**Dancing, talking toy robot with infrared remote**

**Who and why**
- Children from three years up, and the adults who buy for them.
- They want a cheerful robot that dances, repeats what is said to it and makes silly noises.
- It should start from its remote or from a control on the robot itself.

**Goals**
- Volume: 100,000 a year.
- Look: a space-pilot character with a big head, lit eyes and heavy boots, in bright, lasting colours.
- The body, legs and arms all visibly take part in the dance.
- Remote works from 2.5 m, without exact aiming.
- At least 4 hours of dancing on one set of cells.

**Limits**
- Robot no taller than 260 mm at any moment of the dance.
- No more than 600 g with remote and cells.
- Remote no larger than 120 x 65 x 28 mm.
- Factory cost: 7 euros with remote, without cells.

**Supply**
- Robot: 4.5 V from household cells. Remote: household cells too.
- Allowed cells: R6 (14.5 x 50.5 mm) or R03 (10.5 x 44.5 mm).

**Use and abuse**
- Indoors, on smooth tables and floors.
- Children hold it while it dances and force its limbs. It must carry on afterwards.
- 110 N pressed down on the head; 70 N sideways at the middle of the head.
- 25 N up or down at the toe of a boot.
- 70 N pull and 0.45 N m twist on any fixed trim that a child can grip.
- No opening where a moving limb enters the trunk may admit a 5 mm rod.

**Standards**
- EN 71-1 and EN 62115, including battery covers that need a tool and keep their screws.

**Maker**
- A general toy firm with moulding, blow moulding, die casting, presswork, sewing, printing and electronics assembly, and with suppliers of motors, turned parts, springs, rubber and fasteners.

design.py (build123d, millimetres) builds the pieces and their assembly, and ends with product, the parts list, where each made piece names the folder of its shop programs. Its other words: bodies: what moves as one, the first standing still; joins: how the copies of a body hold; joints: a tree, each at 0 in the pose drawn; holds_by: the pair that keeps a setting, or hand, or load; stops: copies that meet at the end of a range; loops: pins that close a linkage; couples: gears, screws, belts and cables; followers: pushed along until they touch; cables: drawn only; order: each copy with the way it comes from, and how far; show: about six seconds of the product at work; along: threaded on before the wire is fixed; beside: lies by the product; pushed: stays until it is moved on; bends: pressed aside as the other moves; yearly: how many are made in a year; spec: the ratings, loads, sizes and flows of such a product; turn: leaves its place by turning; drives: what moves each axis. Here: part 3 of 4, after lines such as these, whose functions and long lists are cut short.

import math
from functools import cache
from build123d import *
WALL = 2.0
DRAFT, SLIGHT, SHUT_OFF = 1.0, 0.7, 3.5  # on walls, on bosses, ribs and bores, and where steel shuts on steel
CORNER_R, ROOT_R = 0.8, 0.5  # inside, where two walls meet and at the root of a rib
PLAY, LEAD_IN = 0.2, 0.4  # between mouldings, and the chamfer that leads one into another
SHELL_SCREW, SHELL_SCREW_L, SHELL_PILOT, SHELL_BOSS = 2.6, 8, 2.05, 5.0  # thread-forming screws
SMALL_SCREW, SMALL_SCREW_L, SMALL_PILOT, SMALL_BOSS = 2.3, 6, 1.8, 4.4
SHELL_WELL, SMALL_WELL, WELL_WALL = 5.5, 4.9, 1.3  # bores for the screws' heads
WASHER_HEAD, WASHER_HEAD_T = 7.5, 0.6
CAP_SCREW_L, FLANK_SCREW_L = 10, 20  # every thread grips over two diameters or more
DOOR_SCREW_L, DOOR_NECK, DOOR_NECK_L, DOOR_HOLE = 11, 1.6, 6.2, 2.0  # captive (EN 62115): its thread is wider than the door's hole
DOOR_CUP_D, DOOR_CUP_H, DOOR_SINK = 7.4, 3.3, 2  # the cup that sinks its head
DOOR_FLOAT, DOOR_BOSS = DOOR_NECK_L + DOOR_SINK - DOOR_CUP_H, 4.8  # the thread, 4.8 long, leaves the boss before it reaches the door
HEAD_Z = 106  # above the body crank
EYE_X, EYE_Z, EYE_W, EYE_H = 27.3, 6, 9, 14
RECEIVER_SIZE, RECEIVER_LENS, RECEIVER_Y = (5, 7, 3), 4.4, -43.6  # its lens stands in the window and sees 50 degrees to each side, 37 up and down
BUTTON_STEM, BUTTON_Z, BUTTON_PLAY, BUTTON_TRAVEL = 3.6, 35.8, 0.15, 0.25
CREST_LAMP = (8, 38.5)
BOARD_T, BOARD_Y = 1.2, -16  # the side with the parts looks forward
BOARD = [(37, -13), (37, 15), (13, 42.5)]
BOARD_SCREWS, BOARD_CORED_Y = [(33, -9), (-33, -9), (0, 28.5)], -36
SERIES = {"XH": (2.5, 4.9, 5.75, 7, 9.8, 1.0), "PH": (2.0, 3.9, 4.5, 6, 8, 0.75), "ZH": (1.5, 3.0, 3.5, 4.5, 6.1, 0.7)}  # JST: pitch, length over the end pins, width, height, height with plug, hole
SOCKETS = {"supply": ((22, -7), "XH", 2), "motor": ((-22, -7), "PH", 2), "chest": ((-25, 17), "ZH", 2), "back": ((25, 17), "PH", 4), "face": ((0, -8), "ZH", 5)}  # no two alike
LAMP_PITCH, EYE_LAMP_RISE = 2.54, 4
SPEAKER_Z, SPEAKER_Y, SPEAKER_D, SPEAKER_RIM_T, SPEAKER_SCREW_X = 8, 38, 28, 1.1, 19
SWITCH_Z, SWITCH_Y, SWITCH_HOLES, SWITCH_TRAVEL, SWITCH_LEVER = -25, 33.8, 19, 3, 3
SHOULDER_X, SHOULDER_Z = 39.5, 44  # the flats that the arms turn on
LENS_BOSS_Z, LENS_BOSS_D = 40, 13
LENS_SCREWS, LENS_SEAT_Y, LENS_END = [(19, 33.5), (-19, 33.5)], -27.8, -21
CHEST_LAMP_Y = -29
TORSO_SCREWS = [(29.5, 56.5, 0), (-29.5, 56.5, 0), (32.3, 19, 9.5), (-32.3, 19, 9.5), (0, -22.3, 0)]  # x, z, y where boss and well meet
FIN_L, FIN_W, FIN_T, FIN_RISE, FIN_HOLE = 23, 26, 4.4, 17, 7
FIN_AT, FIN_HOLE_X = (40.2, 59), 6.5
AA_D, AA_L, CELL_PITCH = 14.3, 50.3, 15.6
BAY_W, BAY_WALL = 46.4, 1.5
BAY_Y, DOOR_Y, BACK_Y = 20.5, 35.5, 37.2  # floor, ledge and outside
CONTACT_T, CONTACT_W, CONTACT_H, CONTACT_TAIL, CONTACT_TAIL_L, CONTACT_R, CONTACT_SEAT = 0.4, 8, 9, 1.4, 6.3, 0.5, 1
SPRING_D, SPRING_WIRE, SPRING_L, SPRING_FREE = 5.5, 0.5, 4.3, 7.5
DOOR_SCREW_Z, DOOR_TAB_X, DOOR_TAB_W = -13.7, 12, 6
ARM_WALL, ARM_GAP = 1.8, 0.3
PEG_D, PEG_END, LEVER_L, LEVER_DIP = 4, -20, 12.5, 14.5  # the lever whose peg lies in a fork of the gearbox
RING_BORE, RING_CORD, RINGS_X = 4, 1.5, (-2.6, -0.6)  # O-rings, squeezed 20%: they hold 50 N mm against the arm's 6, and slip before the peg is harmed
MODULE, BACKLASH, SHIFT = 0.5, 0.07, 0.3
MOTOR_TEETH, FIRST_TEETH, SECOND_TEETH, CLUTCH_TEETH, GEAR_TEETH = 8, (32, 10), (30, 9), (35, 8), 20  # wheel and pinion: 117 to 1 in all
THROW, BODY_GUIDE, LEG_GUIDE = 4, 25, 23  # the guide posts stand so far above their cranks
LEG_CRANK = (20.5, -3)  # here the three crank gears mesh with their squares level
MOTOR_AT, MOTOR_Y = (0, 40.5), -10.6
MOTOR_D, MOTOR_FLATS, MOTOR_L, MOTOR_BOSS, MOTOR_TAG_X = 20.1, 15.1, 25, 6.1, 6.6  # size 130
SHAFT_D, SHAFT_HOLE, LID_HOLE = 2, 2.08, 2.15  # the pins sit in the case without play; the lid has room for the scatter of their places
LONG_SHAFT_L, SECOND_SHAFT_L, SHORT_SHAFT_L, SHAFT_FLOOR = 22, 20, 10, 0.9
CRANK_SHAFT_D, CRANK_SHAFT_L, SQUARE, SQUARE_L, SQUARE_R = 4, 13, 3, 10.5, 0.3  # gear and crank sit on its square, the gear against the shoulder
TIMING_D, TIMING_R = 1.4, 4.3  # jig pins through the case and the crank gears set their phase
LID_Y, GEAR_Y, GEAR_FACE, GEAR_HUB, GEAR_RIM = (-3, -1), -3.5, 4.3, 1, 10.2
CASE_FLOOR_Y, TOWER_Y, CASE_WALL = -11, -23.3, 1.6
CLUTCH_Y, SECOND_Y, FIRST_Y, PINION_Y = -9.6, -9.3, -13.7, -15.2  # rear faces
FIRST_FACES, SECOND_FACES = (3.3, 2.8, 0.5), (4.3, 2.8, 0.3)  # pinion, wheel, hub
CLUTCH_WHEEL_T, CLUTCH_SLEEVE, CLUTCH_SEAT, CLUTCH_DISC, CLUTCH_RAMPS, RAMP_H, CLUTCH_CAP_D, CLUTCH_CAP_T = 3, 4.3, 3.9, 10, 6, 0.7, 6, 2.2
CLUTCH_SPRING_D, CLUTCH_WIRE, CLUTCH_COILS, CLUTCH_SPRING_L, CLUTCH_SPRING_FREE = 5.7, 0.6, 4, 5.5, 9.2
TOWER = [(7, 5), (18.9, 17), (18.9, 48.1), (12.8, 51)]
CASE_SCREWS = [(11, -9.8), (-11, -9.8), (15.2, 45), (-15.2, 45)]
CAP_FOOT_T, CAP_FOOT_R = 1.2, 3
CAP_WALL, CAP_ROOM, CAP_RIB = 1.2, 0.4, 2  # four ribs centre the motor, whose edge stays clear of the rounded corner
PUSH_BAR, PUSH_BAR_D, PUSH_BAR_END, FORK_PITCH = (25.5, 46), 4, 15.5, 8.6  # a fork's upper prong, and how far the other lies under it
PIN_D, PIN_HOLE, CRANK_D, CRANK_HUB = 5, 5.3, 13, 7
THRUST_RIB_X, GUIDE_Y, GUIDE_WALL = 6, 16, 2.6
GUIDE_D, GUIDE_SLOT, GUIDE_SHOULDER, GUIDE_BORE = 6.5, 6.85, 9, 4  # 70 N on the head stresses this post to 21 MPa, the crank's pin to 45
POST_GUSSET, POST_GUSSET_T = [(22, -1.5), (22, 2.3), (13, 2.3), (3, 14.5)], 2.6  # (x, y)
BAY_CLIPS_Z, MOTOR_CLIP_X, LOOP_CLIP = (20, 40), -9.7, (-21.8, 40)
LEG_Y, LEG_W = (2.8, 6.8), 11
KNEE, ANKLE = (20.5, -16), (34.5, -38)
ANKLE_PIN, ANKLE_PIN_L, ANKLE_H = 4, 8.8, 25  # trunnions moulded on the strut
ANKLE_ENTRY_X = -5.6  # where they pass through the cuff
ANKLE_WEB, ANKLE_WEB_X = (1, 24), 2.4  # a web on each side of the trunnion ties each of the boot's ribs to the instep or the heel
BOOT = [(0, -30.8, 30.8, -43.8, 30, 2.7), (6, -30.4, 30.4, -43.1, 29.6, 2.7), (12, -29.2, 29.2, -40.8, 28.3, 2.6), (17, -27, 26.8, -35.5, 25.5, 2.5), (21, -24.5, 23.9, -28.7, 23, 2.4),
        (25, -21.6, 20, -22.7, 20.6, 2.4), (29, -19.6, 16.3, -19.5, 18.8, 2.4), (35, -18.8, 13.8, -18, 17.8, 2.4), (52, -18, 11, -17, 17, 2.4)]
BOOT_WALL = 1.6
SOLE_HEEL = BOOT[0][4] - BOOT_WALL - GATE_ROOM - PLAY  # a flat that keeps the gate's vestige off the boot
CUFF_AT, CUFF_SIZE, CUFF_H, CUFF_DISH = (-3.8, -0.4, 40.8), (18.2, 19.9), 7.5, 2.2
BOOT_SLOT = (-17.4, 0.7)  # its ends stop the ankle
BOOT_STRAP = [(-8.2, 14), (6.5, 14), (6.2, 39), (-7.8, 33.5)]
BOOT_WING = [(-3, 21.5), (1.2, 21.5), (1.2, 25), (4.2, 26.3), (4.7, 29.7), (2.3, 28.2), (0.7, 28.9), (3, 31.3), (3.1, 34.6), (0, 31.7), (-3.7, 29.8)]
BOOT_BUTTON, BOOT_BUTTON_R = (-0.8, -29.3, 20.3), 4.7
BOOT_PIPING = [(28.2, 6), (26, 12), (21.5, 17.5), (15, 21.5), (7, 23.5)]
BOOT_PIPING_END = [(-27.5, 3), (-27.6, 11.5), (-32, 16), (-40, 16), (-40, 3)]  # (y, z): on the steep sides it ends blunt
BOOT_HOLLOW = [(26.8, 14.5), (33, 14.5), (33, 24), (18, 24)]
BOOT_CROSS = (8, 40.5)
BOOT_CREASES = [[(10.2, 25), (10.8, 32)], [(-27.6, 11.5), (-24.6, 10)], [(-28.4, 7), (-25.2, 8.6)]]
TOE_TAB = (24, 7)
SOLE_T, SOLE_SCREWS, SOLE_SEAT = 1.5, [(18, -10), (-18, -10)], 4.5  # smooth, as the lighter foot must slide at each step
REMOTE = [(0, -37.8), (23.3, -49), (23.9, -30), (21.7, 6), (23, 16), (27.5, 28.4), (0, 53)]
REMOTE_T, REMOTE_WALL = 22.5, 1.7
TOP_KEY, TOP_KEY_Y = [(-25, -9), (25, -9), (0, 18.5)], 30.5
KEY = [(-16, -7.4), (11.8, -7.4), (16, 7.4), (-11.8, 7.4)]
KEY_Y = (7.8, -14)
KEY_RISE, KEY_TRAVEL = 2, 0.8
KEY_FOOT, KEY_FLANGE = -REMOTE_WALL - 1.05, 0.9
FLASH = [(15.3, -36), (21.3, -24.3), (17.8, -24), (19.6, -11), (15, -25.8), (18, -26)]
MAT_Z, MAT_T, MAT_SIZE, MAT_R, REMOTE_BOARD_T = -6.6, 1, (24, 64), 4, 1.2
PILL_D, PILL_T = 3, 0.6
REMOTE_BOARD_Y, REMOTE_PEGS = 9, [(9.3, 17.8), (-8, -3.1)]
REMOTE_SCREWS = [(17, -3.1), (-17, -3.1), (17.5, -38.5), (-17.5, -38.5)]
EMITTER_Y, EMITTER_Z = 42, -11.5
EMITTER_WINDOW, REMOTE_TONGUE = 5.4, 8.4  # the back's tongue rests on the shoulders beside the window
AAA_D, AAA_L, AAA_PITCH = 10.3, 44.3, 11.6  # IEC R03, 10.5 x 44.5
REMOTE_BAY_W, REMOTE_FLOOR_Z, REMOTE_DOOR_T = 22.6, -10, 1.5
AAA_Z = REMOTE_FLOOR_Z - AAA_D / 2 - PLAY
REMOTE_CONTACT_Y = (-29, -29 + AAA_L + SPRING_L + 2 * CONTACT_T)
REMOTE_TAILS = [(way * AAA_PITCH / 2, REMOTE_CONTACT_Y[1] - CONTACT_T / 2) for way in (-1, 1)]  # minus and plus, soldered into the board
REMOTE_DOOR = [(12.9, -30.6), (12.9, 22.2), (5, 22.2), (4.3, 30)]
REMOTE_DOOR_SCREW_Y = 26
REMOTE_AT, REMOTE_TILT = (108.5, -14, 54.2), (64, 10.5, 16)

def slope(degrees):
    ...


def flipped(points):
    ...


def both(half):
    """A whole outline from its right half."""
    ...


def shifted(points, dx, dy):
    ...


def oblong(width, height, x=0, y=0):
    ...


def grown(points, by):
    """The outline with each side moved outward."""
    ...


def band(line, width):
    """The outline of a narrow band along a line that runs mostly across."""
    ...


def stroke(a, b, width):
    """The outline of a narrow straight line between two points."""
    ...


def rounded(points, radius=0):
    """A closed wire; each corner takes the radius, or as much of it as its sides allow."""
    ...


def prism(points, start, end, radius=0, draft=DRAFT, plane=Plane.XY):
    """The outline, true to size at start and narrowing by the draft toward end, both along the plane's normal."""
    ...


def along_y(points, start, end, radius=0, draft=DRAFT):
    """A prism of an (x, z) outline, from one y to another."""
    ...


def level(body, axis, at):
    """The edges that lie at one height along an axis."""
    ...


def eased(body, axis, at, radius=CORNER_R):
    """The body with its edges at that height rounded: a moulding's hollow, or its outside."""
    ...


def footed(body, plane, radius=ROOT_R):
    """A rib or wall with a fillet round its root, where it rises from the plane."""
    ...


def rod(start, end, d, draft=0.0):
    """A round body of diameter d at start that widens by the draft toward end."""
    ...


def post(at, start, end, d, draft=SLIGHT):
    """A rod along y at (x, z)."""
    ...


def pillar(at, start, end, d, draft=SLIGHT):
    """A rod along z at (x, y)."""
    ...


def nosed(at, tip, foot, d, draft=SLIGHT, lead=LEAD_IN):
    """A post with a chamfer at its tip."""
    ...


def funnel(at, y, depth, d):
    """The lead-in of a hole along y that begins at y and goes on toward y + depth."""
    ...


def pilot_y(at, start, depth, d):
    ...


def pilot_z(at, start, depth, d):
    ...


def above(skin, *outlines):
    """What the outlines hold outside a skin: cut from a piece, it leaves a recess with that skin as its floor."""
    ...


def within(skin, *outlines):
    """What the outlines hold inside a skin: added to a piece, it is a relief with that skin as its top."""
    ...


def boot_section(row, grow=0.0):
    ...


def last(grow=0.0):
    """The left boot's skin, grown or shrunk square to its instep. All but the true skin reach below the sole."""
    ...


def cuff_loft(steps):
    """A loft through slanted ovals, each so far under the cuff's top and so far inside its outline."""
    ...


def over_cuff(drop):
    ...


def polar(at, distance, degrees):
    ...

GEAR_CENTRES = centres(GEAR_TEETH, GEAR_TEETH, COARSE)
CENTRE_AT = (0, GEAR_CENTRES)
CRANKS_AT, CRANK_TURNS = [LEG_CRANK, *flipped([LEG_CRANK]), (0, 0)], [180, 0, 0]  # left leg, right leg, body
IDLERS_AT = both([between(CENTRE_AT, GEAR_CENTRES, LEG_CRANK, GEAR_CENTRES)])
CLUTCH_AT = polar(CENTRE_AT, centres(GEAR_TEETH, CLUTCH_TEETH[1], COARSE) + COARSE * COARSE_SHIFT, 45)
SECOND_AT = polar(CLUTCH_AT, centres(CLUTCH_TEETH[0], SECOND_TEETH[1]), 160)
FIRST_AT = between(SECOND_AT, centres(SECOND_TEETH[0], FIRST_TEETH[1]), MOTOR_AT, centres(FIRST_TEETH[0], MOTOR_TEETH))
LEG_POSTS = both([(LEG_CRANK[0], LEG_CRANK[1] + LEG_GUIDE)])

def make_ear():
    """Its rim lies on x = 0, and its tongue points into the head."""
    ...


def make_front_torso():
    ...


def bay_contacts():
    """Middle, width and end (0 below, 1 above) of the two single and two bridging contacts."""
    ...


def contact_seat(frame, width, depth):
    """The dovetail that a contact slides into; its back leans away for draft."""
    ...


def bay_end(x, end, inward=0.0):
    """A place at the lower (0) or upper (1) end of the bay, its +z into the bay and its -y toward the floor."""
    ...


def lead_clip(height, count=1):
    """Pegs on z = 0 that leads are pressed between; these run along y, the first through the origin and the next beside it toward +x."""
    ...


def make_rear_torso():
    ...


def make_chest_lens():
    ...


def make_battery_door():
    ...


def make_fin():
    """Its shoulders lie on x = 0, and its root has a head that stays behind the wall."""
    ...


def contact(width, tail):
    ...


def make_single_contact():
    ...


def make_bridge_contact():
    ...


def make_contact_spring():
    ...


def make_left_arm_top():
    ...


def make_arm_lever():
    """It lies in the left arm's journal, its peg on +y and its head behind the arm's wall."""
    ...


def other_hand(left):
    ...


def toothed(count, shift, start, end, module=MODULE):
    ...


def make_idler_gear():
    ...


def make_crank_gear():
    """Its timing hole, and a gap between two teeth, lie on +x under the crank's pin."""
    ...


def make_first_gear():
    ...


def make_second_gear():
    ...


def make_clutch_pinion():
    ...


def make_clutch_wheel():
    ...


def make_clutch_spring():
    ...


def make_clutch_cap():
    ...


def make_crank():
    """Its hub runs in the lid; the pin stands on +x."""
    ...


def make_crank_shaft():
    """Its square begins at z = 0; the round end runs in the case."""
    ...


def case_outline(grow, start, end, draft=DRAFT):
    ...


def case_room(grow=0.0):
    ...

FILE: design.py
def half_boss(at, clear_of, start):
    """A boss that takes a gear's thrust; the half toward a neighbouring wheel is left off."""
    away = math.degrees(math.atan2(at[1] - clear_of[1], at[0] - clear_of[0]))
    half = along_y([polar(at, 5, away + turn) for turn in (-90, 0, 90)], start, TOWER_Y, 0, -SLIGHT)
    return within(post(at, start, TOWER_Y + 1.3, 4.8), half).cut(post(at, TOWER_Y, start + 1, SHAFT_D + 0.15, SLIGHT))


def make_gear_case():
    floor, front = CASE_FLOOR_Y + 2, TOWER_Y + 1.8
    shafts = [(FIRST_AT, -20.5), (SECOND_AT, -20.5), (CLUTCH_AT, -20.5), (CENTRE_AT, -14)]
    with BuildPart() as case:
        tower = eased(along_y(both(TOWER), CASE_FLOOR_Y + 1, TOWER_Y, 4, SLIGHT), Axis.Y, TOWER_Y, WALL)
        add(case_outline(0, LID_Y[0], CASE_FLOOR_Y, SLIGHT))
        add(within(case_outline(-0.2, LID_Y[0], TOWER_Y - 1, SLIGHT), footed(tower, Plane.XZ.offset(-CASE_FLOOR_Y), CORNER_R)))
        add(case_room(), mode=Mode.SUBTRACT)
        add([post(at, y, front - 0.5, 4.2) for at, y in shafts] + [post(at, GEAR_Y - GEAR_FACE - PLAY, floor - 0.5, 4.2) for at in IDLERS_AT])
        add([half_boss(CENTRE_AT, CLUTCH_AT, GEAR_Y - GEAR_FACE - PLAY), half_boss(SECOND_AT, FIRST_AT, SECOND_Y - sum(SECOND_FACES) - PLAY)])
        add([post(at, LID_Y[0], (front if at[1] > 20 else floor) - 0.5, SHELL_BOSS) for at in CASE_SCREWS])
        add(within(along_y(grown(both(TOWER), -0.3), LID_Y[0], front - 0.5, 4, SLIGHT), *(along_y(oblong(9, 9, x + math.copysign(2.5, x), z + 2.5), LID_Y[0], front - 1, 0, -SLIGHT) for x, z in CASE_SCREWS[2:])))
        add([along_y(oblong(4, 3, x, z - 1.5), LID_Y[0], floor - 0.5, 0, -SLIGHT) for x, z in CASE_SCREWS[:2]])  # both pairs of bosses are tied to the wall
        add([post(at, CASE_FLOOR_Y - 0.5, TOWER_Y - 1, 2.6) for at in CASE_SCREWS[2:]], mode=Mode.SUBTRACT)
        add([hole for at, y in shafts for hole in (post(at, TOWER_Y + SHAFT_FLOOR, y + 1, SHAFT_D), funnel(at, y, -0.3, SHAFT_D))], mode=Mode.SUBTRACT)
        add([hole for at in IDLERS_AT for hole in (post(at, CASE_FLOOR_Y + SHAFT_FLOOR, -7, SHAFT_D), funnel(at, GEAR_Y - GEAR_FACE - PLAY, -0.3, SHAFT_D))], mode=Mode.SUBTRACT)
        add([hole for at, turn in zip(CRANKS_AT, CRANK_TURNS) for hole in (post(at, -8, CASE_FLOOR_Y - 1, CRANK_SHAFT_D + 0.1, 0), post(polar(at, TIMING_R, turn), -8, CASE_FLOOR_Y - 1, TIMING_D, 0))], mode=Mode.SUBTRACT)
        add([pilot_y(at, LID_Y[0], -7.5 if at[1] > 0 else -7, SHELL_PILOT) for at in CASE_SCREWS], mode=Mode.SUBTRACT)
    return case.part


def motor_shape(grow, start, end, draft=0.0):
    """The can's outline with its flats above and below."""
    return post(MOTOR_AT, start, end, MOTOR_D + 2 * grow, draft) & along_y(oblong(40, MOTOR_FLATS + 2 * grow, *MOTOR_AT), start, end, 0, -draft)

def make_gear_lid():
    inside, outside = LID_Y
    shafts, prongs = [CENTRE_AT, CLUTCH_AT, *IDLERS_AT], [(x, z - drop) for x, z in both([PUSH_BAR]) for drop in (0, FORK_PITCH)]
    ear = [(16, 28), (PUSH_BAR[0] + 3, PUSH_BAR[1] - FORK_PITCH - 2.6), (PUSH_BAR[0] + 3, PUSH_BAR[1] + 2.8), (16, PUSH_BAR[1] + 2.8)]
    seats = [(at, GEAR_Y + PLAY, 0.1) for at in shafts] + [(SECOND_AT, SECOND_Y + PLAY, outside - SHAFT_FLOOR), (FIRST_AT, FIRST_Y + PLAY, MOTOR_Y - SHAFT_FLOOR)]  # place, mouth and floor
    with BuildPart() as lid:
        add([case_outline(0, inside, outside), *(along_y(points, inside, outside, 2.5) for points in (ear, flipped(ear)))])
        lip = case_outline(-CASE_WALL - PLAY, inside + 0.5, inside - 0.9, 0).cut(case_outline(-CASE_WALL - PLAY - 1, 0, -5, 0))
        add(lip.cut(*(post(at, 0, -5, SHELL_BOSS + 0.6, 0) for at in CASE_SCREWS), *(post(at, 0, -5, GEAR_CENTRES + 6, 0) for at in (*CRANKS_AT[:2], *IDLERS_AT)),
                    along_y(oblong(60, 30, 0, 56), 0, -5, draft=0)))
        add(motor_shape(1.2, MOTOR_Y - 1.6, inside + 0.5, SLIGHT))  # the motor's cradle
        add([post(at, y, inside + 0.5, 4.2) for at, y, _ in seats] + [post(at, 0.1 + SHAFT_FLOOR, outside - 0.5, 4.2) for at in shafts])
        add([nosed(at, PUSH_BAR_END, inside + 0.5, PUSH_BAR_D - 0.1, lead=1.3) for at in prongs])
        add([body for at in LEG_POSTS for body in (post(at, LEG_Y[0] - PLAY, outside - 0.5, 7.4), nosed(at, LEG_Y[1] + PLAY, outside, PIN_D - 0.1))])
        add([post((0, BODY_GUIDE), GUIDE_Y - 0.3, outside - 0.5, GUIDE_SHOULDER), nosed((0, BODY_GUIDE), BAY_Y - BAY_WALL - 0.3, outside, GUIDE_D, 0)])
        add(within(prism(both(POST_GUSSET), 0, 50, draft=0), along_y(oblong(50, POST_GUSSET_T, 0, BODY_GUIDE), inside, GUIDE_Y, draft=SLIGHT)))
        add([motor_shape(0.1, MOTOR_Y, outside + 1, SLIGHT), post(MOTOR_AT, MOTOR_Y + 1, MOTOR_Y - 3, MOTOR_BOSS + 0.04, 0)], mode=Mode.SUBTRACT)
        holes = [hole for at, y, floor in seats for hole in (post(at, floor, y - 0.5, LID_HOLE), funnel(at, y, 0.3, LID_HOLE))]
        holes += [along_y([polar(at, CRANK_D / 2 + out, turn + aside) for out, aside in ((0.5, 0), (2.8, -8), (2.8, 8))], outside - 0.4, 0, draft=0) for at, turn in zip(CRANKS_AT, CRANK_TURNS)]  # arrows at the pins' places
        holes += [post(CLUTCH_AT, CLUTCH_Y + 2 * PLAY, MOTOR_Y - 2, MODULE * (CLUTCH_TEETH[0] + 3), 0) & motor_shape(2, 0, MOTOR_Y - 2)]  # the cradle's corner clears the clutch wheel
        holes += [post(at, inside + 6, inside - 1, PUSH_BAR_D / 2) for at in prongs]
        holes += [post(at, -5, 1, CRANK_HUB + PLAY, 0) for at in CRANKS_AT] + [post(at, -5, 1, SHELL_SCREW + PLAY, 0) for at in CASE_SCREWS]
        holes += [pilot_y(at, LEG_Y[1] + PLAY, outside - LEG_Y[1] - PLAY, SMALL_PILOT) for at in LEG_POSTS] + [post((0, BODY_GUIDE), BAY_Y, outside + 0.5, GUIDE_BORE, -SLIGHT)]
        add(holes, mode=Mode.SUBTRACT)
    return lid.part


def make_motor_cap():
    foot, end = LID_Y[1], MOTOR_Y + MOTOR_L
    with BuildPart() as cap:
        add(motor_shape(CAP_ROOM + CAP_WALL, end + 1.3, foot, SLIGHT))
        add(along_y(oblong(2 * (CASE_SCREWS[2][0] + CAP_FOOT_R), 2 * CAP_FOOT_R, 0, CASE_SCREWS[2][1]), foot, foot + CAP_FOOT_T, 2.7))
        fillet(level(cap, Axis.Y, foot + CAP_FOOT_T).filter_by(GeomType.CIRCLE).filter_by(lambda edge: edge.radius > MOTOR_D / 2), CAP_WALL / 2)
        add([Pos(MOTOR_CLIP_X, end + 1.3, MOTOR_AT[1]) * Rot(0, -90, 0) * Rot(-90, 0, 0) * peg for peg in lead_clip(2.6, 2)])
        ribs = above(motor_shape(0.1, end + 1, foot - 2, SLIGHT), *(along_y(oblong(*size, *MOTOR_AT), foot - 1.5, end + 0.5, 0, -SLIGHT) for size in ((30, CAP_RIB), (CAP_RIB, 30))))
        room = eased(motor_shape(CAP_ROOM, end + 0.05, foot - 1, SLIGHT), Axis.Y, end + 0.05, CAP_WALL / 2)
        add([room - ribs, along_y(oblong(2 * MOTOR_TAG_X + 3, MOTOR_BOSS + 0.5, *MOTOR_AT), end - 1, end + 2, 2, 0)], mode=Mode.SUBTRACT)
        add([post(at, foot - 1, foot + 2, SHELL_SCREW + PLAY, 0) for at in CASE_SCREWS[2:]], mode=Mode.SUBTRACT)
    return cap.part


# ---------------------------------------------------------------- legs and boots
def leg_outline(grow):
    """The strut from the guide slot's top over crank eye and knee to the ankle."""
    with BuildSketch() as outline:
        for start, end, width in (((0, LEG_GUIDE + THROW + 0.3), (0, 0), LEG_W), ((0, 0), KNEE, LEG_W), (KNEE, ANKLE, LEG_W - 1)):
            with Locations(((start[0] + end[0]) / 2, (start[1] + end[1]) / 2)):
                SlotCenterToCenter(math.dist(start, end), width + 2 * grow, rotation=math.degrees(math.atan2(end[1] - start[1], end[0] - start[0])))
    return outline.sketch


@cache
def make_left_leg():
    (front, back), middle = LEG_Y, sum(LEG_Y) / 2
    with BuildPart() as leg:
        add(Solid.make_loft([Plane.XZ.offset(-y) * leg_outline(grow).face().outer_wire() for y, grow in ((front, -0.5), (front + 0.6, -0.05), (back, 0))], ruled=True))
        add([nosed(ANKLE, middle + way * ANKLE_PIN_L / 2, middle, ANKLE_PIN - 0.08) for way in (1, -1)])
        slot = along_y(oblong(PIN_HOLE - 0.1, PIN_HOLE + 2 * THROW + 0.6, 0, LEG_GUIDE), back, front, 2.3, -SLIGHT)
        add([slot, post((0, 0), back, front, PIN_HOLE - 0.15), funnel((0, 0), front, 0.3, PIN_HOLE)], mode=Mode.SUBTRACT)
    return leg.part


def make_right_leg():
    return other_hand(make_left_leg())


def boot_room(grow=0.0):
    return last(grow - BOOT_WALL).cut(over_cuff(CUFF_DISH + 2 - grow))


def cuff_dish():
    return cuff_loft([(-1, 2.2), (1.2, 4.2), (CUFF_DISH, 9)])


def ankle_ribs():
    """Where the two ribs stand that hold the trunnions, before and behind the strut."""
    return [LEG_Y[0] - 1.25, LEG_Y[1] + 1.25]


def ankle_pin_room():
    middle = sum(LEG_Y) / 2
    return post((0, ANKLE_H), middle - ANKLE_PIN_L / 2 - 0.3, middle + ANKLE_PIN_L / 2 + 0.3, ANKLE_PIN + 0.15, 0)


def toe_tab(grow=0.0):
    wide, high = TOE_TAB
    return along_y(grown(both([(wide / 2 + 0.3, -high), (wide / 2 - 0.1, high)]), grow), -30, -50, 2.5, 0)


def boot_slot():
    """The strut's slot, with the notch that its trunnions go in by."""
    middle = sum(LEG_Y) / 2
    outlines = oblong(BOOT_SLOT[1] - BOOT_SLOT[0], LEG_Y[1] - LEG_Y[0] + 0.6, sum(BOOT_SLOT) / 2, middle), oblong(ANKLE_PIN + 0.6, ANKLE_PIN_L + 0.6, ANKLE_ENTRY_X, middle)
    slot, notch = (prism(points, 31.5, 60, draft=-SLIGHT) for points in outlines)
    return slot.fuse(notch)


@cache
def make_left_boot():
    x, z = BOOT_CROSS
    cross = [(x + a, z + b) for a, b in both([(0, -1), (1.4, -2.3), (2.4, -1.3), (1.1, 0), (2.4, 1.3), (1.4, 2.3), (0, 1)])]
    piping = [along_y(band(line, 2.2), -18, -36, draft=SLIGHT) for line in (BOOT_PIPING[::-1], flipped(shifted(BOOT_PIPING[::-1], 0.3, 0)))]
    toe_cap = along_y(band([(-24, 8.5), (-15, 11), (0, 12.2), (15, 11), (24, 8.5)], 0.7), -27, -50, draft=-SLIGHT)
    hollows = [along_y(points, -10.5, -30, 1, -SLIGHT) for points in (BOOT_HOLLOW, flipped(shifted(BOOT_HOLLOW, 0.5, 0)))]
    with BuildPart() as room:
        add(boot_room())
        add([prism(oblong(*ANKLE_WEB, x, y + way * ANKLE_WEB[1] / 2), ANKLE_H + 0.1, 45, 0, -SLIGHT)
             for y, way in zip(ankle_ribs(), (-1, 1)) for x in (ANKLE_WEB_X, -ANKLE_WEB_X)], mode=Mode.SUBTRACT)
        fillet(room.edges(Select.NEW), ROOT_R)
        add([prism(oblong(6.6, 1.7, 0.4, y), ANKLE_H + 0.1, 45, 0, -SLIGHT) for y in ankle_ribs()], mode=Mode.SUBTRACT)
        add([pillar(at, SOLE_SEAT, 40, SHELL_BOSS) for at in SOLE_SCREWS], mode=Mode.SUBTRACT)
    with BuildPart() as boot:
        add(last().cut(over_cuff(CUFF_H / 2)))
        add(above(last(-0.6), *hollows), mode=Mode.SUBTRACT)
        add(above(last(-0.3), toe_cap, *(along_y(stroke(*ends, 0.9), -9 if ends[0][0] > 0 else -15, -45, draft=-SLIGHT) for ends in BOOT_CREASES)), mode=Mode.SUBTRACT)
        add(within(last(0.5), *piping) - prism(BOOT_PIPING_END, -40, 40, draft=0, plane=Plane.YZ))
        add(within(last(1.5), along_y(BOOT_STRAP, -12, -45, 7, SLIGHT)))
        add(within(last(2.5), along_y(BOOT_WING, -14, -33, 0.4, SLIGHT)))
        add([Solid.make_sphere(BOOT_BUTTON_R, Plane(BOOT_BUTTON, z_dir=(0, -1, 0)), 3, 90), rod(Vector(BOOT_BUTTON) - (0, 0.5, 0), Vector(BOOT_BUTTON) + (0, 7, 0), 2 * BOOT_BUTTON_R + 0.2, DRAFT)])
        add(cuff_loft([(CUFF_H, 1.6), (CUFF_H - 1, 0.1), (1.2, 0), (0, 1.1)]))
        add(within(cuff_loft([(CUFF_H, -0.6), (0, -0.6)]), along_y(cross, -5, -25, draft=0)))
        add([room.part, cuff_dish()], mode=Mode.SUBTRACT)
        add([boot_slot(), ankle_pin_room(), toe_tab(), *(pilot_z(at, SOLE_SEAT, 12, SHELL_PILOT) for at in SOLE_SCREWS)], mode=Mode.SUBTRACT)
    return boot.part


def make_right_boot():
    return other_hand(make_left_boot())


def sole_plate(grow, start, end, draft):
    return Solid.make_loft([Pos(0, 0, z) * boot_section(BOOT[0], grow - BOOT_WALL - 0.35 + (z - start) * slope(draft)) for z in (start, end)], ruled=True)


def make_sole():
    with BuildPart() as sole:
        add(sole_plate(0, 0, SOLE_T, -DRAFT))
        add(prism(oblong(30, 4, 0, SOLE_HEEL + 2), 0, SOLE_T + 1), mode=Mode.SUBTRACT)
        add(above(sole_plate(-0.5, SOLE_T - 0.5, 9, DRAFT), within(last(), toe_tab(-PLAY))))
        for y, way in zip(ankle_ribs(), (-1, 1)):  # posts under the trunnions, each with a gusset
            add(Solid.make_loft([Plane.XY.offset(z) * rounded(oblong(wide, thick, 0, y), ROOT_R) for z, wide, thick in ((1, 14, 2.1), (ANKLE_H - 0.1, 6.4, 1.6))], ruled=True))
            add(Solid.make_loft([Plane.XY.offset(z) * rounded(oblong(thick, long, 0, y + way * (long / 2 + 0.1)), ROOT_R) for z, thick, long in ((1, 1.9, 4.5), (ANKLE_H - 0.1, 1.4, 3.5))], ruled=True))
        add([pillar(at, SOLE_SEAT, 1, SHELL_WELL + 2 * WELL_WALL) for at in SOLE_SCREWS])
        fillet([edge for root in sole.faces().filter_by(Plane.XY).sort_by(SortBy.AREA)[-2].inner_wires() for edge in root.edges()], CORNER_R)
        add([ankle_pin_room(), *(hole for at in SOLE_SCREWS for hole in (pillar(at, SOLE_SEAT - 1.7, -1, SHELL_WELL), pillar(at, 0, 6, SHELL_SCREW + PLAY, 0)))], mode=Mode.SUBTRACT)
    return sole.part


# ---------------------------------------------------------------- remote
def remote_body(grow, start, end, draft=SLIGHT):
    return prism(grown(both(REMOTE), grow), start, end, 4.5 + grow, draft)


def key_places():
    """Outline, corner radius and place along the remote of each key."""
    return [(TOP_KEY, 4.6, TOP_KEY_Y), *((KEY, 2.6, y) for y in KEY_Y)]


def emitter_notch(grow=0.0):
    """The slot in the nose that the emitter looks through; the back's tongue closes it."""
    window, slot = (prism(oblong(wide + 2 * grow, 12, 0, 50), EMITTER_Z + way * EMITTER_WINDOW / 2, -REMOTE_T - 1, 0, -SHUT_OFF) for wide, way in ((EMITTER_WINDOW, 1), (REMOTE_TONGUE, -1)))
    return window.fuse(slot)


def make_remote_shell():
    with BuildPart() as shell:
        add(remote_body(0, -REMOTE_T, 0))
        fillet(shell.edges().group_by(Axis.Z)[-1], 0.8)
        add(prism(FLASH, -0.5, 0.4, 0, 0))
        add([remote_body(-REMOTE_WALL, -REMOTE_T, -REMOTE_WALL), emitter_notch()], mode=Mode.SUBTRACT)
        add([pillar(at, 4.5 - REMOTE_T, -1, SMALL_BOSS) for at in REMOTE_SCREWS])
        ties = [prism(oblong(8, SMALL_BOSS - 1, x + math.copysign(4, x), y), 5 - REMOTE_T, -1, draft=-SLIGHT) for x, y in REMOTE_SCREWS]
        add(within(remote_body(-REMOTE_WALL / 2, -REMOTE_T, 0), *ties))
        add([body for at in REMOTE_PEGS for body in (pillar(at, MAT_Z + MAT_T, -1, 3), pillar(at, MAT_Z - REMOTE_BOARD_T - 0.4, -3, 2, 0))])
        add([prism(grown(shifted(points, 0, y), 0.25), -REMOTE_WALL - 0.1, 1, radius + 0.25, 0) for points, radius, y in key_places()], mode=Mode.SUBTRACT)
        add([pilot_z(at, 4.5 - REMOTE_T, 9, SMALL_PILOT) for at in REMOTE_SCREWS], mode=Mode.SUBTRACT)
    return shell.part


def key(points, radius):
    """A hollow cap with a flange under the face and a stem on the mat."""
    with BuildPart() as cap:
        add(prism(points, KEY_FOOT + 0.5, KEY_RISE, radius))
        fillet(cap.edges().group_by(Axis.Z)[-1], 1)
        add(prism(grown(points, KEY_FLANGE), KEY_FOOT, KEY_FOOT + 1, radius + KEY_FLANGE, 0))
        add(prism(grown(points, -1.3), KEY_FOOT, KEY_RISE - 1.3, radius - 1.3), mode=Mode.SUBTRACT)
        add(pillar((0, 0), KEY_FOOT, KEY_RISE - 1, 3))
        fillet(level(cap, Axis.Z, KEY_RISE - 1.3), CORNER_R)
    return cap.part


def make_top_key():
    return key(TOP_KEY, key_places()[0][1])


def make_key():
    return key(KEY, key_places()[1][1])


def make_key_mat():
    top = KEY_FOOT - MAT_Z
    with BuildPart() as button:  # a plunger with room for its carbon pill, on a skirt that buckles
        with BuildSketch(Plane.XZ):
            Polygon((0, KEY_TRAVEL + PILL_T), (PILL_D / 2 + 0.05, KEY_TRAVEL + PILL_T), (PILL_D / 2 + 0.05, KEY_TRAVEL + 0.1), (2.2, KEY_TRAVEL + 0.1), (2.2, 2.2),
                    (2.5, 2.2), (3.9, 0.6), (3.9, 0), (5, 0), (5, MAT_T), (4.3, MAT_T), (2.8, 2.7), (2.8, top), (0, top), align=None)
        revolve(axis=Axis.Z)
    with BuildPart() as mat:
        with BuildSketch():
            with Locations((0, REMOTE_BOARD_Y)):
                RectangleRounded(*MAT_SIZE, MAT_R)
            with Locations(*REMOTE_TAILS):
                Circle(1.7, mode=Mode.SUBTRACT)
            with Locations(*[(0, y) for _, _, y in key_places()]):
                Circle(4.6, mode=Mode.SUBTRACT)
            with Locations(*REMOTE_PEGS):
                Circle(1.05, mode=Mode.SUBTRACT)
        extrude(amount=MAT_T)
        with Locations(*[(0, y) for _, _, y in key_places()]):
            add(button.part)
    return mat.part


def remote_bay(grow=0.0):
    seat = CONTACT_SEAT if grow < 1 else 0.5
    low, high = REMOTE_CONTACT_Y[0] + seat, REMOTE_CONTACT_Y[1] - seat
    floor = REMOTE_FLOOR_Z + min(grow, 1.2)
    room = prism(grown(oblong(REMOTE_BAY_W, high - low, 0, (low + high) / 2), grow), floor, -REMOTE_T - (grow < 1), CORNER_R + PLAY + min(grow, 1), -SLIGHT)
    return eased(room, Axis.Z, floor, CORNER_R + min(grow, 1) / 2)


def remote_contacts():
    return [(-AAA_PITCH / 2, CONTACT_W, 1), (AAA_PITCH / 2, CONTACT_W, 1), (0, CONTACT_W + AAA_PITCH, 0)]


def remote_end(x, end, inward=0.0):
    """A place at the lower (0) or upper (1) end of the remote's bay, its +z into the bay and its -y toward the floor."""
    return Pos(x, REMOTE_CONTACT_Y[end], AAA_Z) * Rot(-90, 0, 0) * Rot(0, 180 * end, 0) * Pos(0, 0, inward)


def remote_ledge(grow=0.0):
    return prism(grown(both(REMOTE_DOOR), PLAY + grow), -REMOTE_T - (grow < 1), REMOTE_DOOR_T - REMOTE_T + grow, 1.5, 0)


def remote_well(at, grow=0.0):
    return pillar(at, 3.1 - REMOTE_T + grow, -REMOTE_T, SMALL_WELL + 2 * grow - 0.2)


def make_remote_back():
    inside, door_screw = REMOTE_WALL - REMOTE_T, (0, REMOTE_DOOR_SCREW_Y)
    low, tip = REMOTE_DOOR[0][1], DOOR_SINK + DOOR_SCREW_L - REMOTE_T
    with BuildPart() as back:
        add([remote_ledge(1.2), remote_bay(1.8)])
        fillet(back.faces().filter_by(Plane.XY).sort_by(Axis.Z)[1].inner_wires()[0].edges(), CORNER_R)
        add(footed(remote_ledge(1.2), Plane.XY.offset(inside), CORNER_R))
        add([*(remote_well(at, 1.4) for at in REMOTE_SCREWS), pillar(door_screw, tip + 1.3, inside, DOOR_BOSS - 0.2)])
        add(pillar(door_screw, DOOR_CUP_H + 1.4 - REMOTE_T, inside - 0.5, DOOR_CUP_D + 3))
        add(remote_body(-REMOTE_WALL - PLAY, -REMOTE_T, 0), mode=Mode.INTERSECT)
        add(remote_body(-REMOTE_WALL - PLAY, -REMOTE_T, inside))
        add(within(remote_body(0, -REMOTE_T, EMITTER_Z - EMITTER_WINDOW / 2), emitter_notch(-PLAY) - remote_body(-REMOTE_WALL - 2 * PLAY, -REMOTE_T, 0, -SLIGHT)))
        add([prism(oblong(1.2, 35, x, -1), MAT_Z - REMOTE_BOARD_T, REMOTE_FLOOR_Z + 1, draft=0) for x in (10, -10)])  # ribs and a post that bear the board
        add(pillar((0, 33.5), MAT_Z - REMOTE_BOARD_T, inside - 0.5, 2.6))
        add([remote_bay(), remote_ledge(), *(remote_well(at) for at in REMOTE_SCREWS)], mode=Mode.SUBTRACT)
        add(prism(oblong(1, AAA_L, 0, sum(REMOTE_CONTACT_Y) / 2), REMOTE_FLOOR_Z - 6, REMOTE_FLOOR_Z + 0.5, 0, -SLIGHT))
        fillet(level(back, Axis.Z, REMOTE_FLOOR_Z).filter_by_position(Axis.X, -1, 1).filter_by(lambda edge: abs((edge @ 0).X) < 1), ROOT_R)
        cuts = [contact_seat(remote_end(x, end), wide, REMOTE_T + AAA_Z) for x, wide, end in remote_contacts()]
        cuts += [prism(oblong(CONTACT_TAIL + 0.6, 1.2, x, REMOTE_CONTACT_Y[1] - 0.6), REMOTE_FLOOR_Z + 2, AAA_Z + CONTACT_H / 2, draft=-SLIGHT) for x, _, _ in remote_contacts()[:2]]
        cuts += [prism(oblong(DOOR_TAB_W + 0.6, 5.4, 0, low - 0.3), inside, inside + 2.4, draft=0), prism(oblong(DOOR_TAB_W + 0.6, 2.6, 0, low + 1.1), -REMOTE_T, inside + 1, draft=0)]
        cuts += [pillar(door_screw, DOOR_CUP_H - REMOTE_T, -REMOTE_T, DOOR_CUP_D + 2 * PLAY), pillar(door_screw, DOOR_CUP_H + DOOR_FLOAT - REMOTE_T, inside, SMALL_SCREW + PLAY),
                 pilot_z(door_screw, tip + DOOR_NECK_L - DOOR_SCREW_L - 1, DOOR_SCREW_L - DOOR_NECK_L + 1.5, SMALL_PILOT)]
        cuts += [*(pillar(at, -REMOTE_T, -10, SMALL_SCREW + PLAY, 0) for at in REMOTE_SCREWS)]
        add(cuts, mode=Mode.SUBTRACT)
    return back.part


def make_remote_door():
    low, inside, screw_at = REMOTE_DOOR[0][1], REMOTE_WALL - REMOTE_T, (0, REMOTE_DOOR_SCREW_Y)
    with BuildPart() as door:
        add(prism(both(REMOTE_DOOR), REMOTE_DOOR_T - REMOTE_T, -REMOTE_T, 1.5))
        add([prism(oblong(DOOR_TAB_W, 1.4, 0, low + 0.7), REMOTE_DOOR_T - REMOTE_T, inside + 1.3, draft=0), prism(oblong(DOOR_TAB_W, 3, 0, low - 0.1), inside + 0.15, inside + 1.3, draft=0)])
        add(pillar(screw_at, DOOR_CUP_H - REMOTE_T, 1 - REMOTE_T, DOOR_CUP_D))
        add([pillar(screw_at, DOOR_SINK - REMOTE_T, -REMOTE_T - 1, SMALL_WELL), pillar(screw_at, -REMOTE_T, -10, DOOR_HOLE, 0)], mode=Mode.SUBTRACT)
    return door.part


def make_remote_bridge():
    return contact(CONTACT_W + AAA_PITCH, False)


# ---------------------------------------------------------------- bare boards, all
def leads(at, pitch, count=2):
    return [(at[0] + pitch * (k - (count - 1) / 2), at[1]) for k in range(count)]


LAMPS_AT = [*both([(EYE_X, EYE_Z)]), *both([CREST_LAMP])]  # left and right eye, crest
EMITTER_PINS_Y = EMITTER_Y - 3
BOARD_HOLE, LAMP_HOLE, TAIL_HOLE, PEG_HOLE = 2.8, 0.9, 1.8, 2.2
TACT_LEGS = (8, 4.5)


def make_main_board():
    with BuildPart() as board:
        with BuildSketch():
            Polygon(*both(BOARD), align=None)
            with Locations(*BOARD_SCREWS):
                Circle(BOARD_HOLE / 2, mode=Mode.SUBTRACT)
            with Locations(*[pin for at in LAMPS_AT for pin in leads(at, LAMP_PITCH)]):
                Circle(LAMP_HOLE / 2, mode=Mode.SUBTRACT)
            for at, series, poles in SOCKETS.values():
                with Locations(*leads(at, SERIES[series][0], poles)):
                    Circle(SERIES[series][-1] / 2, mode=Mode.SUBTRACT)
        extrude(amount=BOARD_T)
    return board.part


def make_remote_board():
    with BuildPart() as board:
        with BuildSketch():
            with Locations((0, REMOTE_BOARD_Y)):
                RectangleRounded(*MAT_SIZE, MAT_R)
            with Locations(*REMOTE_TAILS):
                Circle(TAIL_HOLE / 2, mode=Mode.SUBTRACT)
            with Locations(*REMOTE_PEGS):
                Circle(PEG_HOLE / 2, mode=Mode.SUBTRACT)
            with Locations(*leads((0, EMITTER_PINS_Y), LAMP_PITCH)):
                Circle(LAMP_HOLE / 2, mode=Mode.SUBTRACT)
        extrude(amount=REMOTE_BOARD_T)
    return board.part


# ---------------------------------------------------------------- bought parts
UP = Align.CENTER, Align.CENTER, Align.MIN
DOWN = Align.CENTER, Align.CENTER, Align.MAX


def screw(d, length, washer=0.0, necked=False):
    """A thread-forming pan head screw with a cross recess."""
    head, high, rise = 0.95 * d, 0.83 * d, WASHER_HEAD_T * bool(washer)
    flange = [(washer / 2, 0), (washer / 2, rise), (head, rise)] if washer else [(head, 0)]
    shank = [(d / 2, -DOOR_NECK_L), (DOOR_NECK / 2, -DOOR_NECK_L), (DOOR_NECK / 2, 0)] if necked else [(d / 2, 0)]
    point = [(0.35 * d, -length), (d / 2, 0.2 * d - length)] if necked else [(0.1 * d, -length), (d / 2, 0.8 * d - length)]
    with BuildPart() as part:
        with BuildSketch(Plane.XZ):
            Polygon((0, -length), *point, *shank, *flange, (head, 0.55 * high), (0.63 * d, high), (0, high), align=None)
        revolve(axis=Axis.Z)
        with BuildSketch(Plane.XY.offset(high)):
            Rectangle(d, 0.22 * d)
            Rectangle(0.22 * d, d)
        extrude(amount=-0.5 * high, mode=Mode.SUBTRACT)
    return part.part


def make_shell_screw():
    return screw(SHELL_SCREW, SHELL_SCREW_L)


def make_small_screw():
    return screw(SMALL_SCREW, SMALL_SCREW_L)


def make_cap_screw():
    return screw(SHELL_SCREW, CAP_SCREW_L)


def make_flank_screw():
    return screw(SHELL_SCREW, FLANK_SCREW_L)


def make_door_screw():
    return screw(SMALL_SCREW, DOOR_SCREW_L, necked=True)


def make_washer_screw():
    return screw(SMALL_SCREW, SMALL_SCREW_L, WASHER_HEAD)


def make_pin(d, length):
    with BuildPart() as pin:
        Cylinder(d / 2, length, align=UP)
        chamfer(pin.edges().filter_by(GeomType.CIRCLE), d / 10)
    return pin.part


def make_friction_ring():
    with BuildPart() as ring:
        Torus((RING_BORE + RING_CORD) / 2, RING_CORD / 2)
    return ring.part


def make_carbon_pill():
    with BuildPart() as pill:
        Cylinder(PILL_D / 2, PILL_T, align=UP)
    return pill.part


def make_cell(d, length):
    with BuildPart() as cell:
        Cylinder(d / 2, length - 1.2, align=UP)
        fillet(cell.edges().filter_by(GeomType.CIRCLE), 0.5)
        Cylinder(0.18 * d, length, align=UP)
    return cell.part


def make_motor():
    """Its front lies on z = 0, and its flats face +y and -y."""
    with BuildPart() as motor:
        with BuildSketch():
            Circle(MOTOR_D / 2)
            Rectangle(MOTOR_D + 1, MOTOR_FLATS, mode=Mode.INTERSECT)
        extrude(amount=-MOTOR_L)
        fillet(motor.faces().sort_by(Axis.Z)[-1].edges(), 0.9)
        Cylinder(MOTOR_BOSS / 2, 1.6, align=UP)
        Cylinder(SHAFT_D / 2 + 0.02, 5.2, mode=Mode.SUBTRACT)
        with Locations((0, 0, -MOTOR_L)):
            Cylinder(MOTOR_BOSS / 2, 1.5, align=DOWN)
            with GridLocations(2 * MOTOR_TAG_X, 0, 2, 1):
                Box(0.4, 2, 3, align=DOWN)
    return motor.part


def make_motor_shaft():
    with BuildPart() as shaft:
        with Locations((0, 0, -2.5)):
            Cylinder(SHAFT_D / 2, 11.5, align=UP)
        chamfer(shaft.edges().group_by(Axis.Z)[-1], 0.2)
    return shaft.part


def make_pinion():
    with BuildPart() as pinion:
        add(toothed(MOTOR_TEETH, SHIFT, 0, 5))
        Cylinder(SHAFT_D / 2 - 0.02, 5, align=UP, mode=Mode.SUBTRACT)
    return pinion.part


def lamp_body(d):
    with BuildPart() as body:
        Cylinder(d / 2, 1.72 * d, align=UP)
        fillet(body.edges().group_by(Axis.Z)[-1], d / 2 - 0.1)
        Cylinder(d / 2 + 0.4, 1, align=UP)
    return body.part


def make_lamp(d, lead):
    with BuildPart() as lamp:
        add(lamp_body(d))
        with GridLocations(LAMP_PITCH, 0, 2, 1):
            Cylinder(0.3, lead, align=DOWN)
    return lamp.part


def make_emitter():
    """It looks along +z; its leads are bent to -y, into the board."""
    back, reach = EMITTER_Y - EMITTER_PINS_Y, MAT_Z - EMITTER_Z - 0.1
    with BuildPart() as lamp:
        add(lamp_body(5))
        for x, _ in leads((0, 0), LAMP_PITCH):
            add([rod((x, 0, 0), (x, 0, -back - 0.3), 0.5), rod((x, 0.3, -back), (x, -reach, -back), 0.6)])
    return lamp.part


def make_receiver():
    """It looks along +z; its three leads are bent back, and wires are soldered to them."""
    with BuildPart() as receiver:
        Box(*RECEIVER_SIZE, align=UP)
        with Locations((0, 0, 2.6)):
            Sphere(RECEIVER_LENS / 2, arc_size1=0, align=UP)
        for x, _ in leads((0, 0), LAMP_PITCH, 3):
            add([rod((x * 0.8, -3, 0.6), (x, -5, 0.6), 0.4), rod((x, -5, 1), (x, -5, -4), 0.6)])
    return receiver.part


def make_tactile_switch():
    with BuildPart() as body:
        Box(6, 6, 3.5, align=UP)
        with GridLocations(*TACT_LEGS, 2, 2):
            Box(1, 0.7, 0.3, align=UP)
        with GridLocations(0, TACT_LEGS[1], 1, 2):
            Box(TACT_LEGS[0], 0.7, 0.3, align=UP)
        with Locations((0, 0, 2.7 - BUTTON_TRAVEL)):
            Cylinder(1.85, 2, align=UP, mode=Mode.SUBTRACT)
    return body.part


def make_tactile_button():
    with BuildPart() as button:
        with Locations((0, 0, 2.7)):
            Cylinder(1.75, 2.3, align=UP)
    return button.part


def make_socket(series, poles):
    pitch, ends, wide, high, _, hole = SERIES[series]
    long = pitch * (poles - 1) + ends
    with BuildPart() as socket:
        Box(long, wide, high, align=UP)
        with Locations((0, 0, 1.6)):
            Box(long - 1, wide - 1, high, align=UP, mode=Mode.SUBTRACT)
            with GridLocations(pitch * (poles - 1), 0, 2, 1):  # keyways
                Box(0.9, wide, high, align=(Align.CENTER, Align.MIN, Align.MIN), mode=Mode.SUBTRACT)
        with GridLocations(pitch, 0, poles, 1):
            Cylinder(hole / 2 - 0.1, 3.4, align=DOWN)
    return socket.part


def make_plug(series, poles):
    pitch, ends, wide, _, high, _ = SERIES[series]
    long = pitch * (poles - 1) + ends
    with BuildPart() as plug:
        with Locations((0, 0, 1.6)):
            Box(long - 1.1, wide - 1.1, high - 1.6, align=UP)
            with GridLocations(pitch * (poles - 1), 0, 2, 1):
                Box(0.7, wide / 2 - 0.05, high - 1.6, align=(Align.CENTER, Align.MIN, Align.MIN))
        with Locations((0, 0, high)):
            Box(long - 0.1, wide, 1, align=DOWN)
    return plug.part


def make_microphone():
    with BuildPart() as capsule:
        Cylinder(3, 2.9, align=UP)
        fillet(capsule.edges().filter_by(GeomType.CIRCLE), 0.2)
        with GridLocations(LAMP_PITCH, 0, 2, 1):
            Cylinder(0.65, 0.3, align=DOWN)
    return capsule.part


def make_speaker():
    """Its rim lies on z = 0, and the sound goes to +z."""
    rim = SPEAKER_D / 2
    with BuildPart() as speaker:
        with BuildSketch(Plane.XZ):
            Polygon((0, -5), (6.75, -5), (6.75, -3.1), (11.4, -3.1), (11.7, -SPEAKER_RIM_T), (rim, -SPEAKER_RIM_T), (rim, 0), (rim - 2, 0), (rim - 2, -0.5), (9, -0.5), (4.9, -1.8), (0, -0.7), align=None)
        revolve(axis=Axis.Z)
        with Locations((0, 8.9, -3.1)):
            Box(5.1, 3.6, 0.7, align=DOWN)  # solder tags
    return speaker.part

def make_power_switch():
    """Its plate's front lies on z = 0."""
    with BuildPart() as switch:
        with BuildSketch():
            RectangleRounded(SWITCH_HOLES + 4.4, 7, 1)
            with GridLocations(SWITCH_HOLES, 0, 2, 1):
                Circle(1.25, mode=Mode.SUBTRACT)
        extrude(amount=-0.6)
        Box(13, 7, 6, align=DOWN)
        Box(SWITCH_LEVER + SWITCH_TRAVEL, SWITCH_LEVER + 0.2, 2, align=DOWN, mode=Mode.SUBTRACT)
        with Locations((0, 0, -6)):
            with GridLocations(4, 0, 3, 1):
                Box(0.5, 1.8, 3, align=DOWN)
    return switch.part


def make_switch_lever():
    with BuildPart() as lever:
        with Locations((0, 0, -1.95)):
            Box(SWITCH_LEVER, SWITCH_LEVER, 6.95, align=UP)
    return lever.part


LEAN = math.degrees(math.atan2(THROW, BODY_GUIDE))
LEG_TILT = math.degrees(math.atan2(THROW, LEG_GUIDE))
CRANK_Z = ANKLE_H - (Pos(0, 0, LEG_CRANK[1]) * Rot(0, LEG_TILT, 0) * Pos(ANKLE[0], 0, ANKLE[1])).position.Z
FORWARD, BACKWARD = Rot(90, 0, 0), Rot(-90, 0, 0)  # turn a piece's +z to the front or to the back
GEARBOX = Pos(0, 0, CRANK_Z)
BODY = GEARBOX * Pos(THROW, 0, 0) * Rot(0, -LEAN, 0)
HEAD = BODY * Pos(0, 0, HEAD_Z)
MAIN_BOARD = HEAD * Pos(0, BOARD_Y + BOARD_T, 0) * FORWARD
HANDSET = Pos(REMOTE_AT) * Rot(*REMOTE_TILT)
SIDES = {"left": 1, "right": -1}
LEGS = {name: GEARBOX * Pos(way * (LEG_CRANK[0] - THROW), 0, LEG_CRANK[1]) * Rot(0, way * LEG_TILT, 0) for name, way in SIDES.items()}
BOOTS = {name: Pos((LEGS[name] * Pos(way * ANKLE[0], 0, ANKLE[1])).position) * Pos(0, 0, -ANKLE_H) for name, way in SIDES.items()}


def at_y(frame, at, y):
    return frame * Pos(at[0], y, at[1])


def arm_rise(way):
    """The angle above level at which an arm's peg lies against its fork's upper prong."""
    bar = (BODY.inverse() * at_y(GEARBOX, (way * PUSH_BAR[0], PUSH_BAR[1]), 0)).position.Z
    under = SHOULDER_Z - bar + (PUSH_BAR_D + PEG_D) / 2
    return math.degrees(math.asin(under / LEVER_L)) - LEVER_DIP


ARMS = {name: BODY * Pos(way * (SHOULDER_X + ARM_GAP), 0, SHOULDER_Z) * Rot(-arm_rise(way), 0, 0) for name, way in SIDES.items()}
LEVERS = {name: ARMS[name] * Rot(-LEVER_DIP, 0, 0) * Rot(0, 90 - 90 * way, 0) for name, way in SIDES.items()}


def meshing(at, count, other, other_count, other_turn):
    """The turn of a gear whose gaps take the other's teeth."""
    line = math.degrees(math.atan2(at[1] - other[1], at[0] - other[0]))
    return line + 180 + 180 / count - (other_turn - line) * other_count / count


def on_shaft(at, y, turn=0.0):
    return at_y(GEARBOX, at, y) * FORWARD * Rot(0, 0, turn)


def idler_turn(at, crank):
    """An idler shares its backlash between the centre gear and its crank gear."""
    pitch = 360 / GEAR_TEETH
    inner, outer = meshing(at, GEAR_TEETH, CENTRE_AT, GEAR_TEETH, 0), meshing(at, GEAR_TEETH, crank, GEAR_TEETH, pitch / 2)
    return inner + math.remainder(outer - inner, pitch) / 2


def on_board(name):
    return MAIN_BOARD * Pos(*SOCKETS[name][0]) * Rot(180, 0, 0)


IDLER_TURNS = [idler_turn(at, crank) for at, crank in zip(IDLERS_AT, CRANKS_AT)]
CLUTCH_TURN = meshing(CLUTCH_AT, CLUTCH_TEETH[1], CENTRE_AT, GEAR_TEETH, 0)
SECOND_TURN = meshing(SECOND_AT, SECOND_TEETH[1], CLUTCH_AT, CLUTCH_TEETH[0], CLUTCH_TURN)
FIRST_TURN = meshing(FIRST_AT, FIRST_TEETH[1], SECOND_AT, SECOND_TEETH[0], SECOND_TURN)
MOTOR_TURN = meshing(MOTOR_AT, MOTOR_TEETH, FIRST_AT, FIRST_TEETH[0], FIRST_TURN)
LEG_PINS = both([(LEG_CRANK[0] - THROW, LEG_CRANK[1])])
CELLS = [(-CELL_PITCH, 1), (0, 0), (CELL_PITCH, 1)]  # x, and the end with the spring and the cell's minus
REMOTE_CELLS = [(-AAA_PITCH / 2, 1), (AAA_PITCH / 2, 0)]

if __name__ == "__main__":
    shell_screw, small_screw, washer_screw = make_shell_screw(), make_small_screw(), make_washer_screw()
    cap_screw, flank_screw, door_screw = make_cap_screw(), make_flank_screw(), make_door_screw()
    idler, crank_gear, crank, crank_shaft = make_idler_gear(), make_crank_gear(), make_crank(), make_crank_shaft()
    long_shaft, short_shaft = make_pin(SHAFT_D, LONG_SHAFT_L), make_pin(SHAFT_D, SHORT_SHAFT_L)
    sole, ear, fin, slanted_key = make_sole(), make_ear(), make_fin(), make_key()
    lever, ring, pill = make_arm_lever(), make_friction_ring(), make_carbon_pill()
    single, bridge, spring = make_single_contact(), make_bridge_contact(), make_contact_spring()
    aa, aaa = make_cell(AA_D, AA_L), make_cell(AAA_D, AAA_L)
    sockets, plugs = ({name: on_board(name) * make(*kind) for name, (_, *kind) in SOCKETS.items()} for make in (make_socket, make_plug))
    eye_lamp, crest_lamp = make_lamp(5, EYE_LAMP_RISE + BOARD_T + 1), make_lamp(3, BOARD_T + 1)
    slider = HEAD * Pos(SWITCH_TRAVEL / 2, SWITCH_Y, SWITCH_Z) * BACKWARD
    assembly = Compound(children=[
        GEARBOX * make_gear_case(),  # Gear case-1
        GEARBOX * make_gear_lid(),  # Gear lid-1
        GEARBOX * make_motor_cap(),  # Motor cap-1
        on_shaft(MOTOR_AT, MOTOR_Y) * make_motor(),  # Motor-1
        on_shaft(MOTOR_AT, MOTOR_Y) * make_motor_shaft(),  # Motor shaft-1
        on_shaft(MOTOR_AT, PINION_Y, MOTOR_TURN) * make_pinion(),  # Pinion-1
        on_shaft(FIRST_AT, FIRST_Y, FIRST_TURN) * make_first_gear(),  # First gear-1
        on_shaft(SECOND_AT, SECOND_Y, SECOND_TURN) * make_second_gear(),  # Second gear-1
        on_shaft(CLUTCH_AT, GEAR_Y, CLUTCH_TURN) * make_clutch_pinion(),  # Clutch pinion-1
        on_shaft(CLUTCH_AT, CLUTCH_Y, CLUTCH_TURN) * make_clutch_wheel(),  # Clutch wheel-1
        on_shaft(CLUTCH_AT, CLUTCH_Y - CLUTCH_WHEEL_T) * make_clutch_spring(),  # Clutch spring-1
        on_shaft(CLUTCH_AT, CLUTCH_Y - CLUTCH_WHEEL_T - CLUTCH_SPRING_L) * make_clutch_cap(),  # Clutch cap-1
        *[on_shaft(at, GEAR_Y, turn) * idler for at, turn in zip([*IDLERS_AT, CENTRE_AT], [*IDLER_TURNS, 0])],  # Idler gear
        *[on_shaft(at, GEAR_Y, turn) * crank_gear for at, turn in zip(CRANKS_AT, CRANK_TURNS)],  # Crank gear
        *[on_shaft(at, LEG_Y[0] - PLAY - 0.9) * crank_shaft for at in CRANKS_AT],  # Crank shaft
        *[at_y(GEARBOX, at, 0) * Rot(0, -turn, 0) * crank for at, turn in zip(CRANKS_AT, CRANK_TURNS)],  # Crank
        *[on_shaft(at, TOWER_Y + SHAFT_FLOOR + LONG_SHAFT_L) * long_shaft for at in (CLUTCH_AT, CENTRE_AT)],  # Long shaft
        on_shaft(SECOND_AT, TOWER_Y + SHAFT_FLOOR + SECOND_SHAFT_L) * make_pin(SHAFT_D, SECOND_SHAFT_L),  # Second shaft-1
        on_shaft(FIRST_AT, TOWER_Y + SHAFT_FLOOR + SHORT_SHAFT_L) * make_pin(SHAFT_D, SHORT_SHAFT_L),  # First shaft-1
        *[on_shaft(at, CASE_FLOOR_Y + SHAFT_FLOOR + SHORT_SHAFT_L) * short_shaft for at in IDLERS_AT],  # Idler shaft
        *[at_y(GEARBOX, at, LID_Y[1]) * BACKWARD * shell_screw for at in CASE_SCREWS[:2]],  # Case screw
        *[at_y(GEARBOX, at, LID_Y[1] + CAP_FOOT_T) * BACKWARD * cap_screw for at in CASE_SCREWS[2:]],  # Cap screw
        LEGS["left"] * make_left_leg(),  # Left leg-1
        LEGS["right"] * make_right_leg(),  # Right leg-1
        *[at_y(GEARBOX, at, LEG_Y[1] + PLAY) * BACKWARD * washer_screw for at in (*LEG_PINS, *LEG_POSTS)],  # Leg screw
        BOOTS["left"] * make_left_boot(),  # Left boot-1
        BOOTS["right"] * make_right_boot(),  # Right boot-1
        *[boot * sole for boot in BOOTS.values()],  # Sole
        *[boot * Pos(*at, SOLE_SEAT - 1.7) * Rot(180, 0, 0) * shell_screw for boot in BOOTS.values() for at in SOLE_SCREWS],  # Sole screw
        BODY * make_front_torso(),  # Front torso-1
        BODY * make_rear_torso(),  # Rear torso-1
        *[at_y(BODY, (x, z), y + 1 + WALL) * BACKWARD * shell_screw for x, z, y in TORSO_SCREWS if not y],  # Torso screw
        *[at_y(BODY, (x, z), y + 1 + WALL) * BACKWARD * flank_screw for x, z, y in TORSO_SCREWS if y],  # Flank screw
        BODY * make_chest_lens(),  # Chest lens-1
        *[at_y(BODY, at, LENS_SEAT_Y + 1.4) * BACKWARD * small_screw for at in LENS_SCREWS],  # Lens screw
        at_y(BODY, (0, LENS_BOSS_Z), CHEST_LAMP_Y) * FORWARD * make_lamp(3, 3),  # Chest lamp-1
        *[BODY * Rot(0, 0, turn) * Pos(FIN_AT[0], 0, FIN_AT[1]) * Rot(0, -FIN_RISE, 0) * fin for turn in (0, 180)],  # Fin
        *[BODY * bay_end(x, end) * single for x, _, end in bay_contacts()[:2]],  # Single contact
        *[BODY * bay_end(x, end) * bridge for x, _, end in bay_contacts()[2:]],  # Bridge contact
        *[BODY * bay_end(x, end, CONTACT_T) * spring for x, end in CELLS],  # Contact spring
        *[BODY * bay_end(x, end, CONTACT_T + SPRING_L) * aa for x, end in CELLS],  # AA cell
        BODY * make_battery_door(),  # Battery door-1
        at_y(BODY, (0, DOOR_SCREW_Z), BACK_Y - DOOR_SINK) * BACKWARD * door_screw,  # Door screw-1
        ARMS["left"] * make_left_arm_top(),  # Left arm top-1
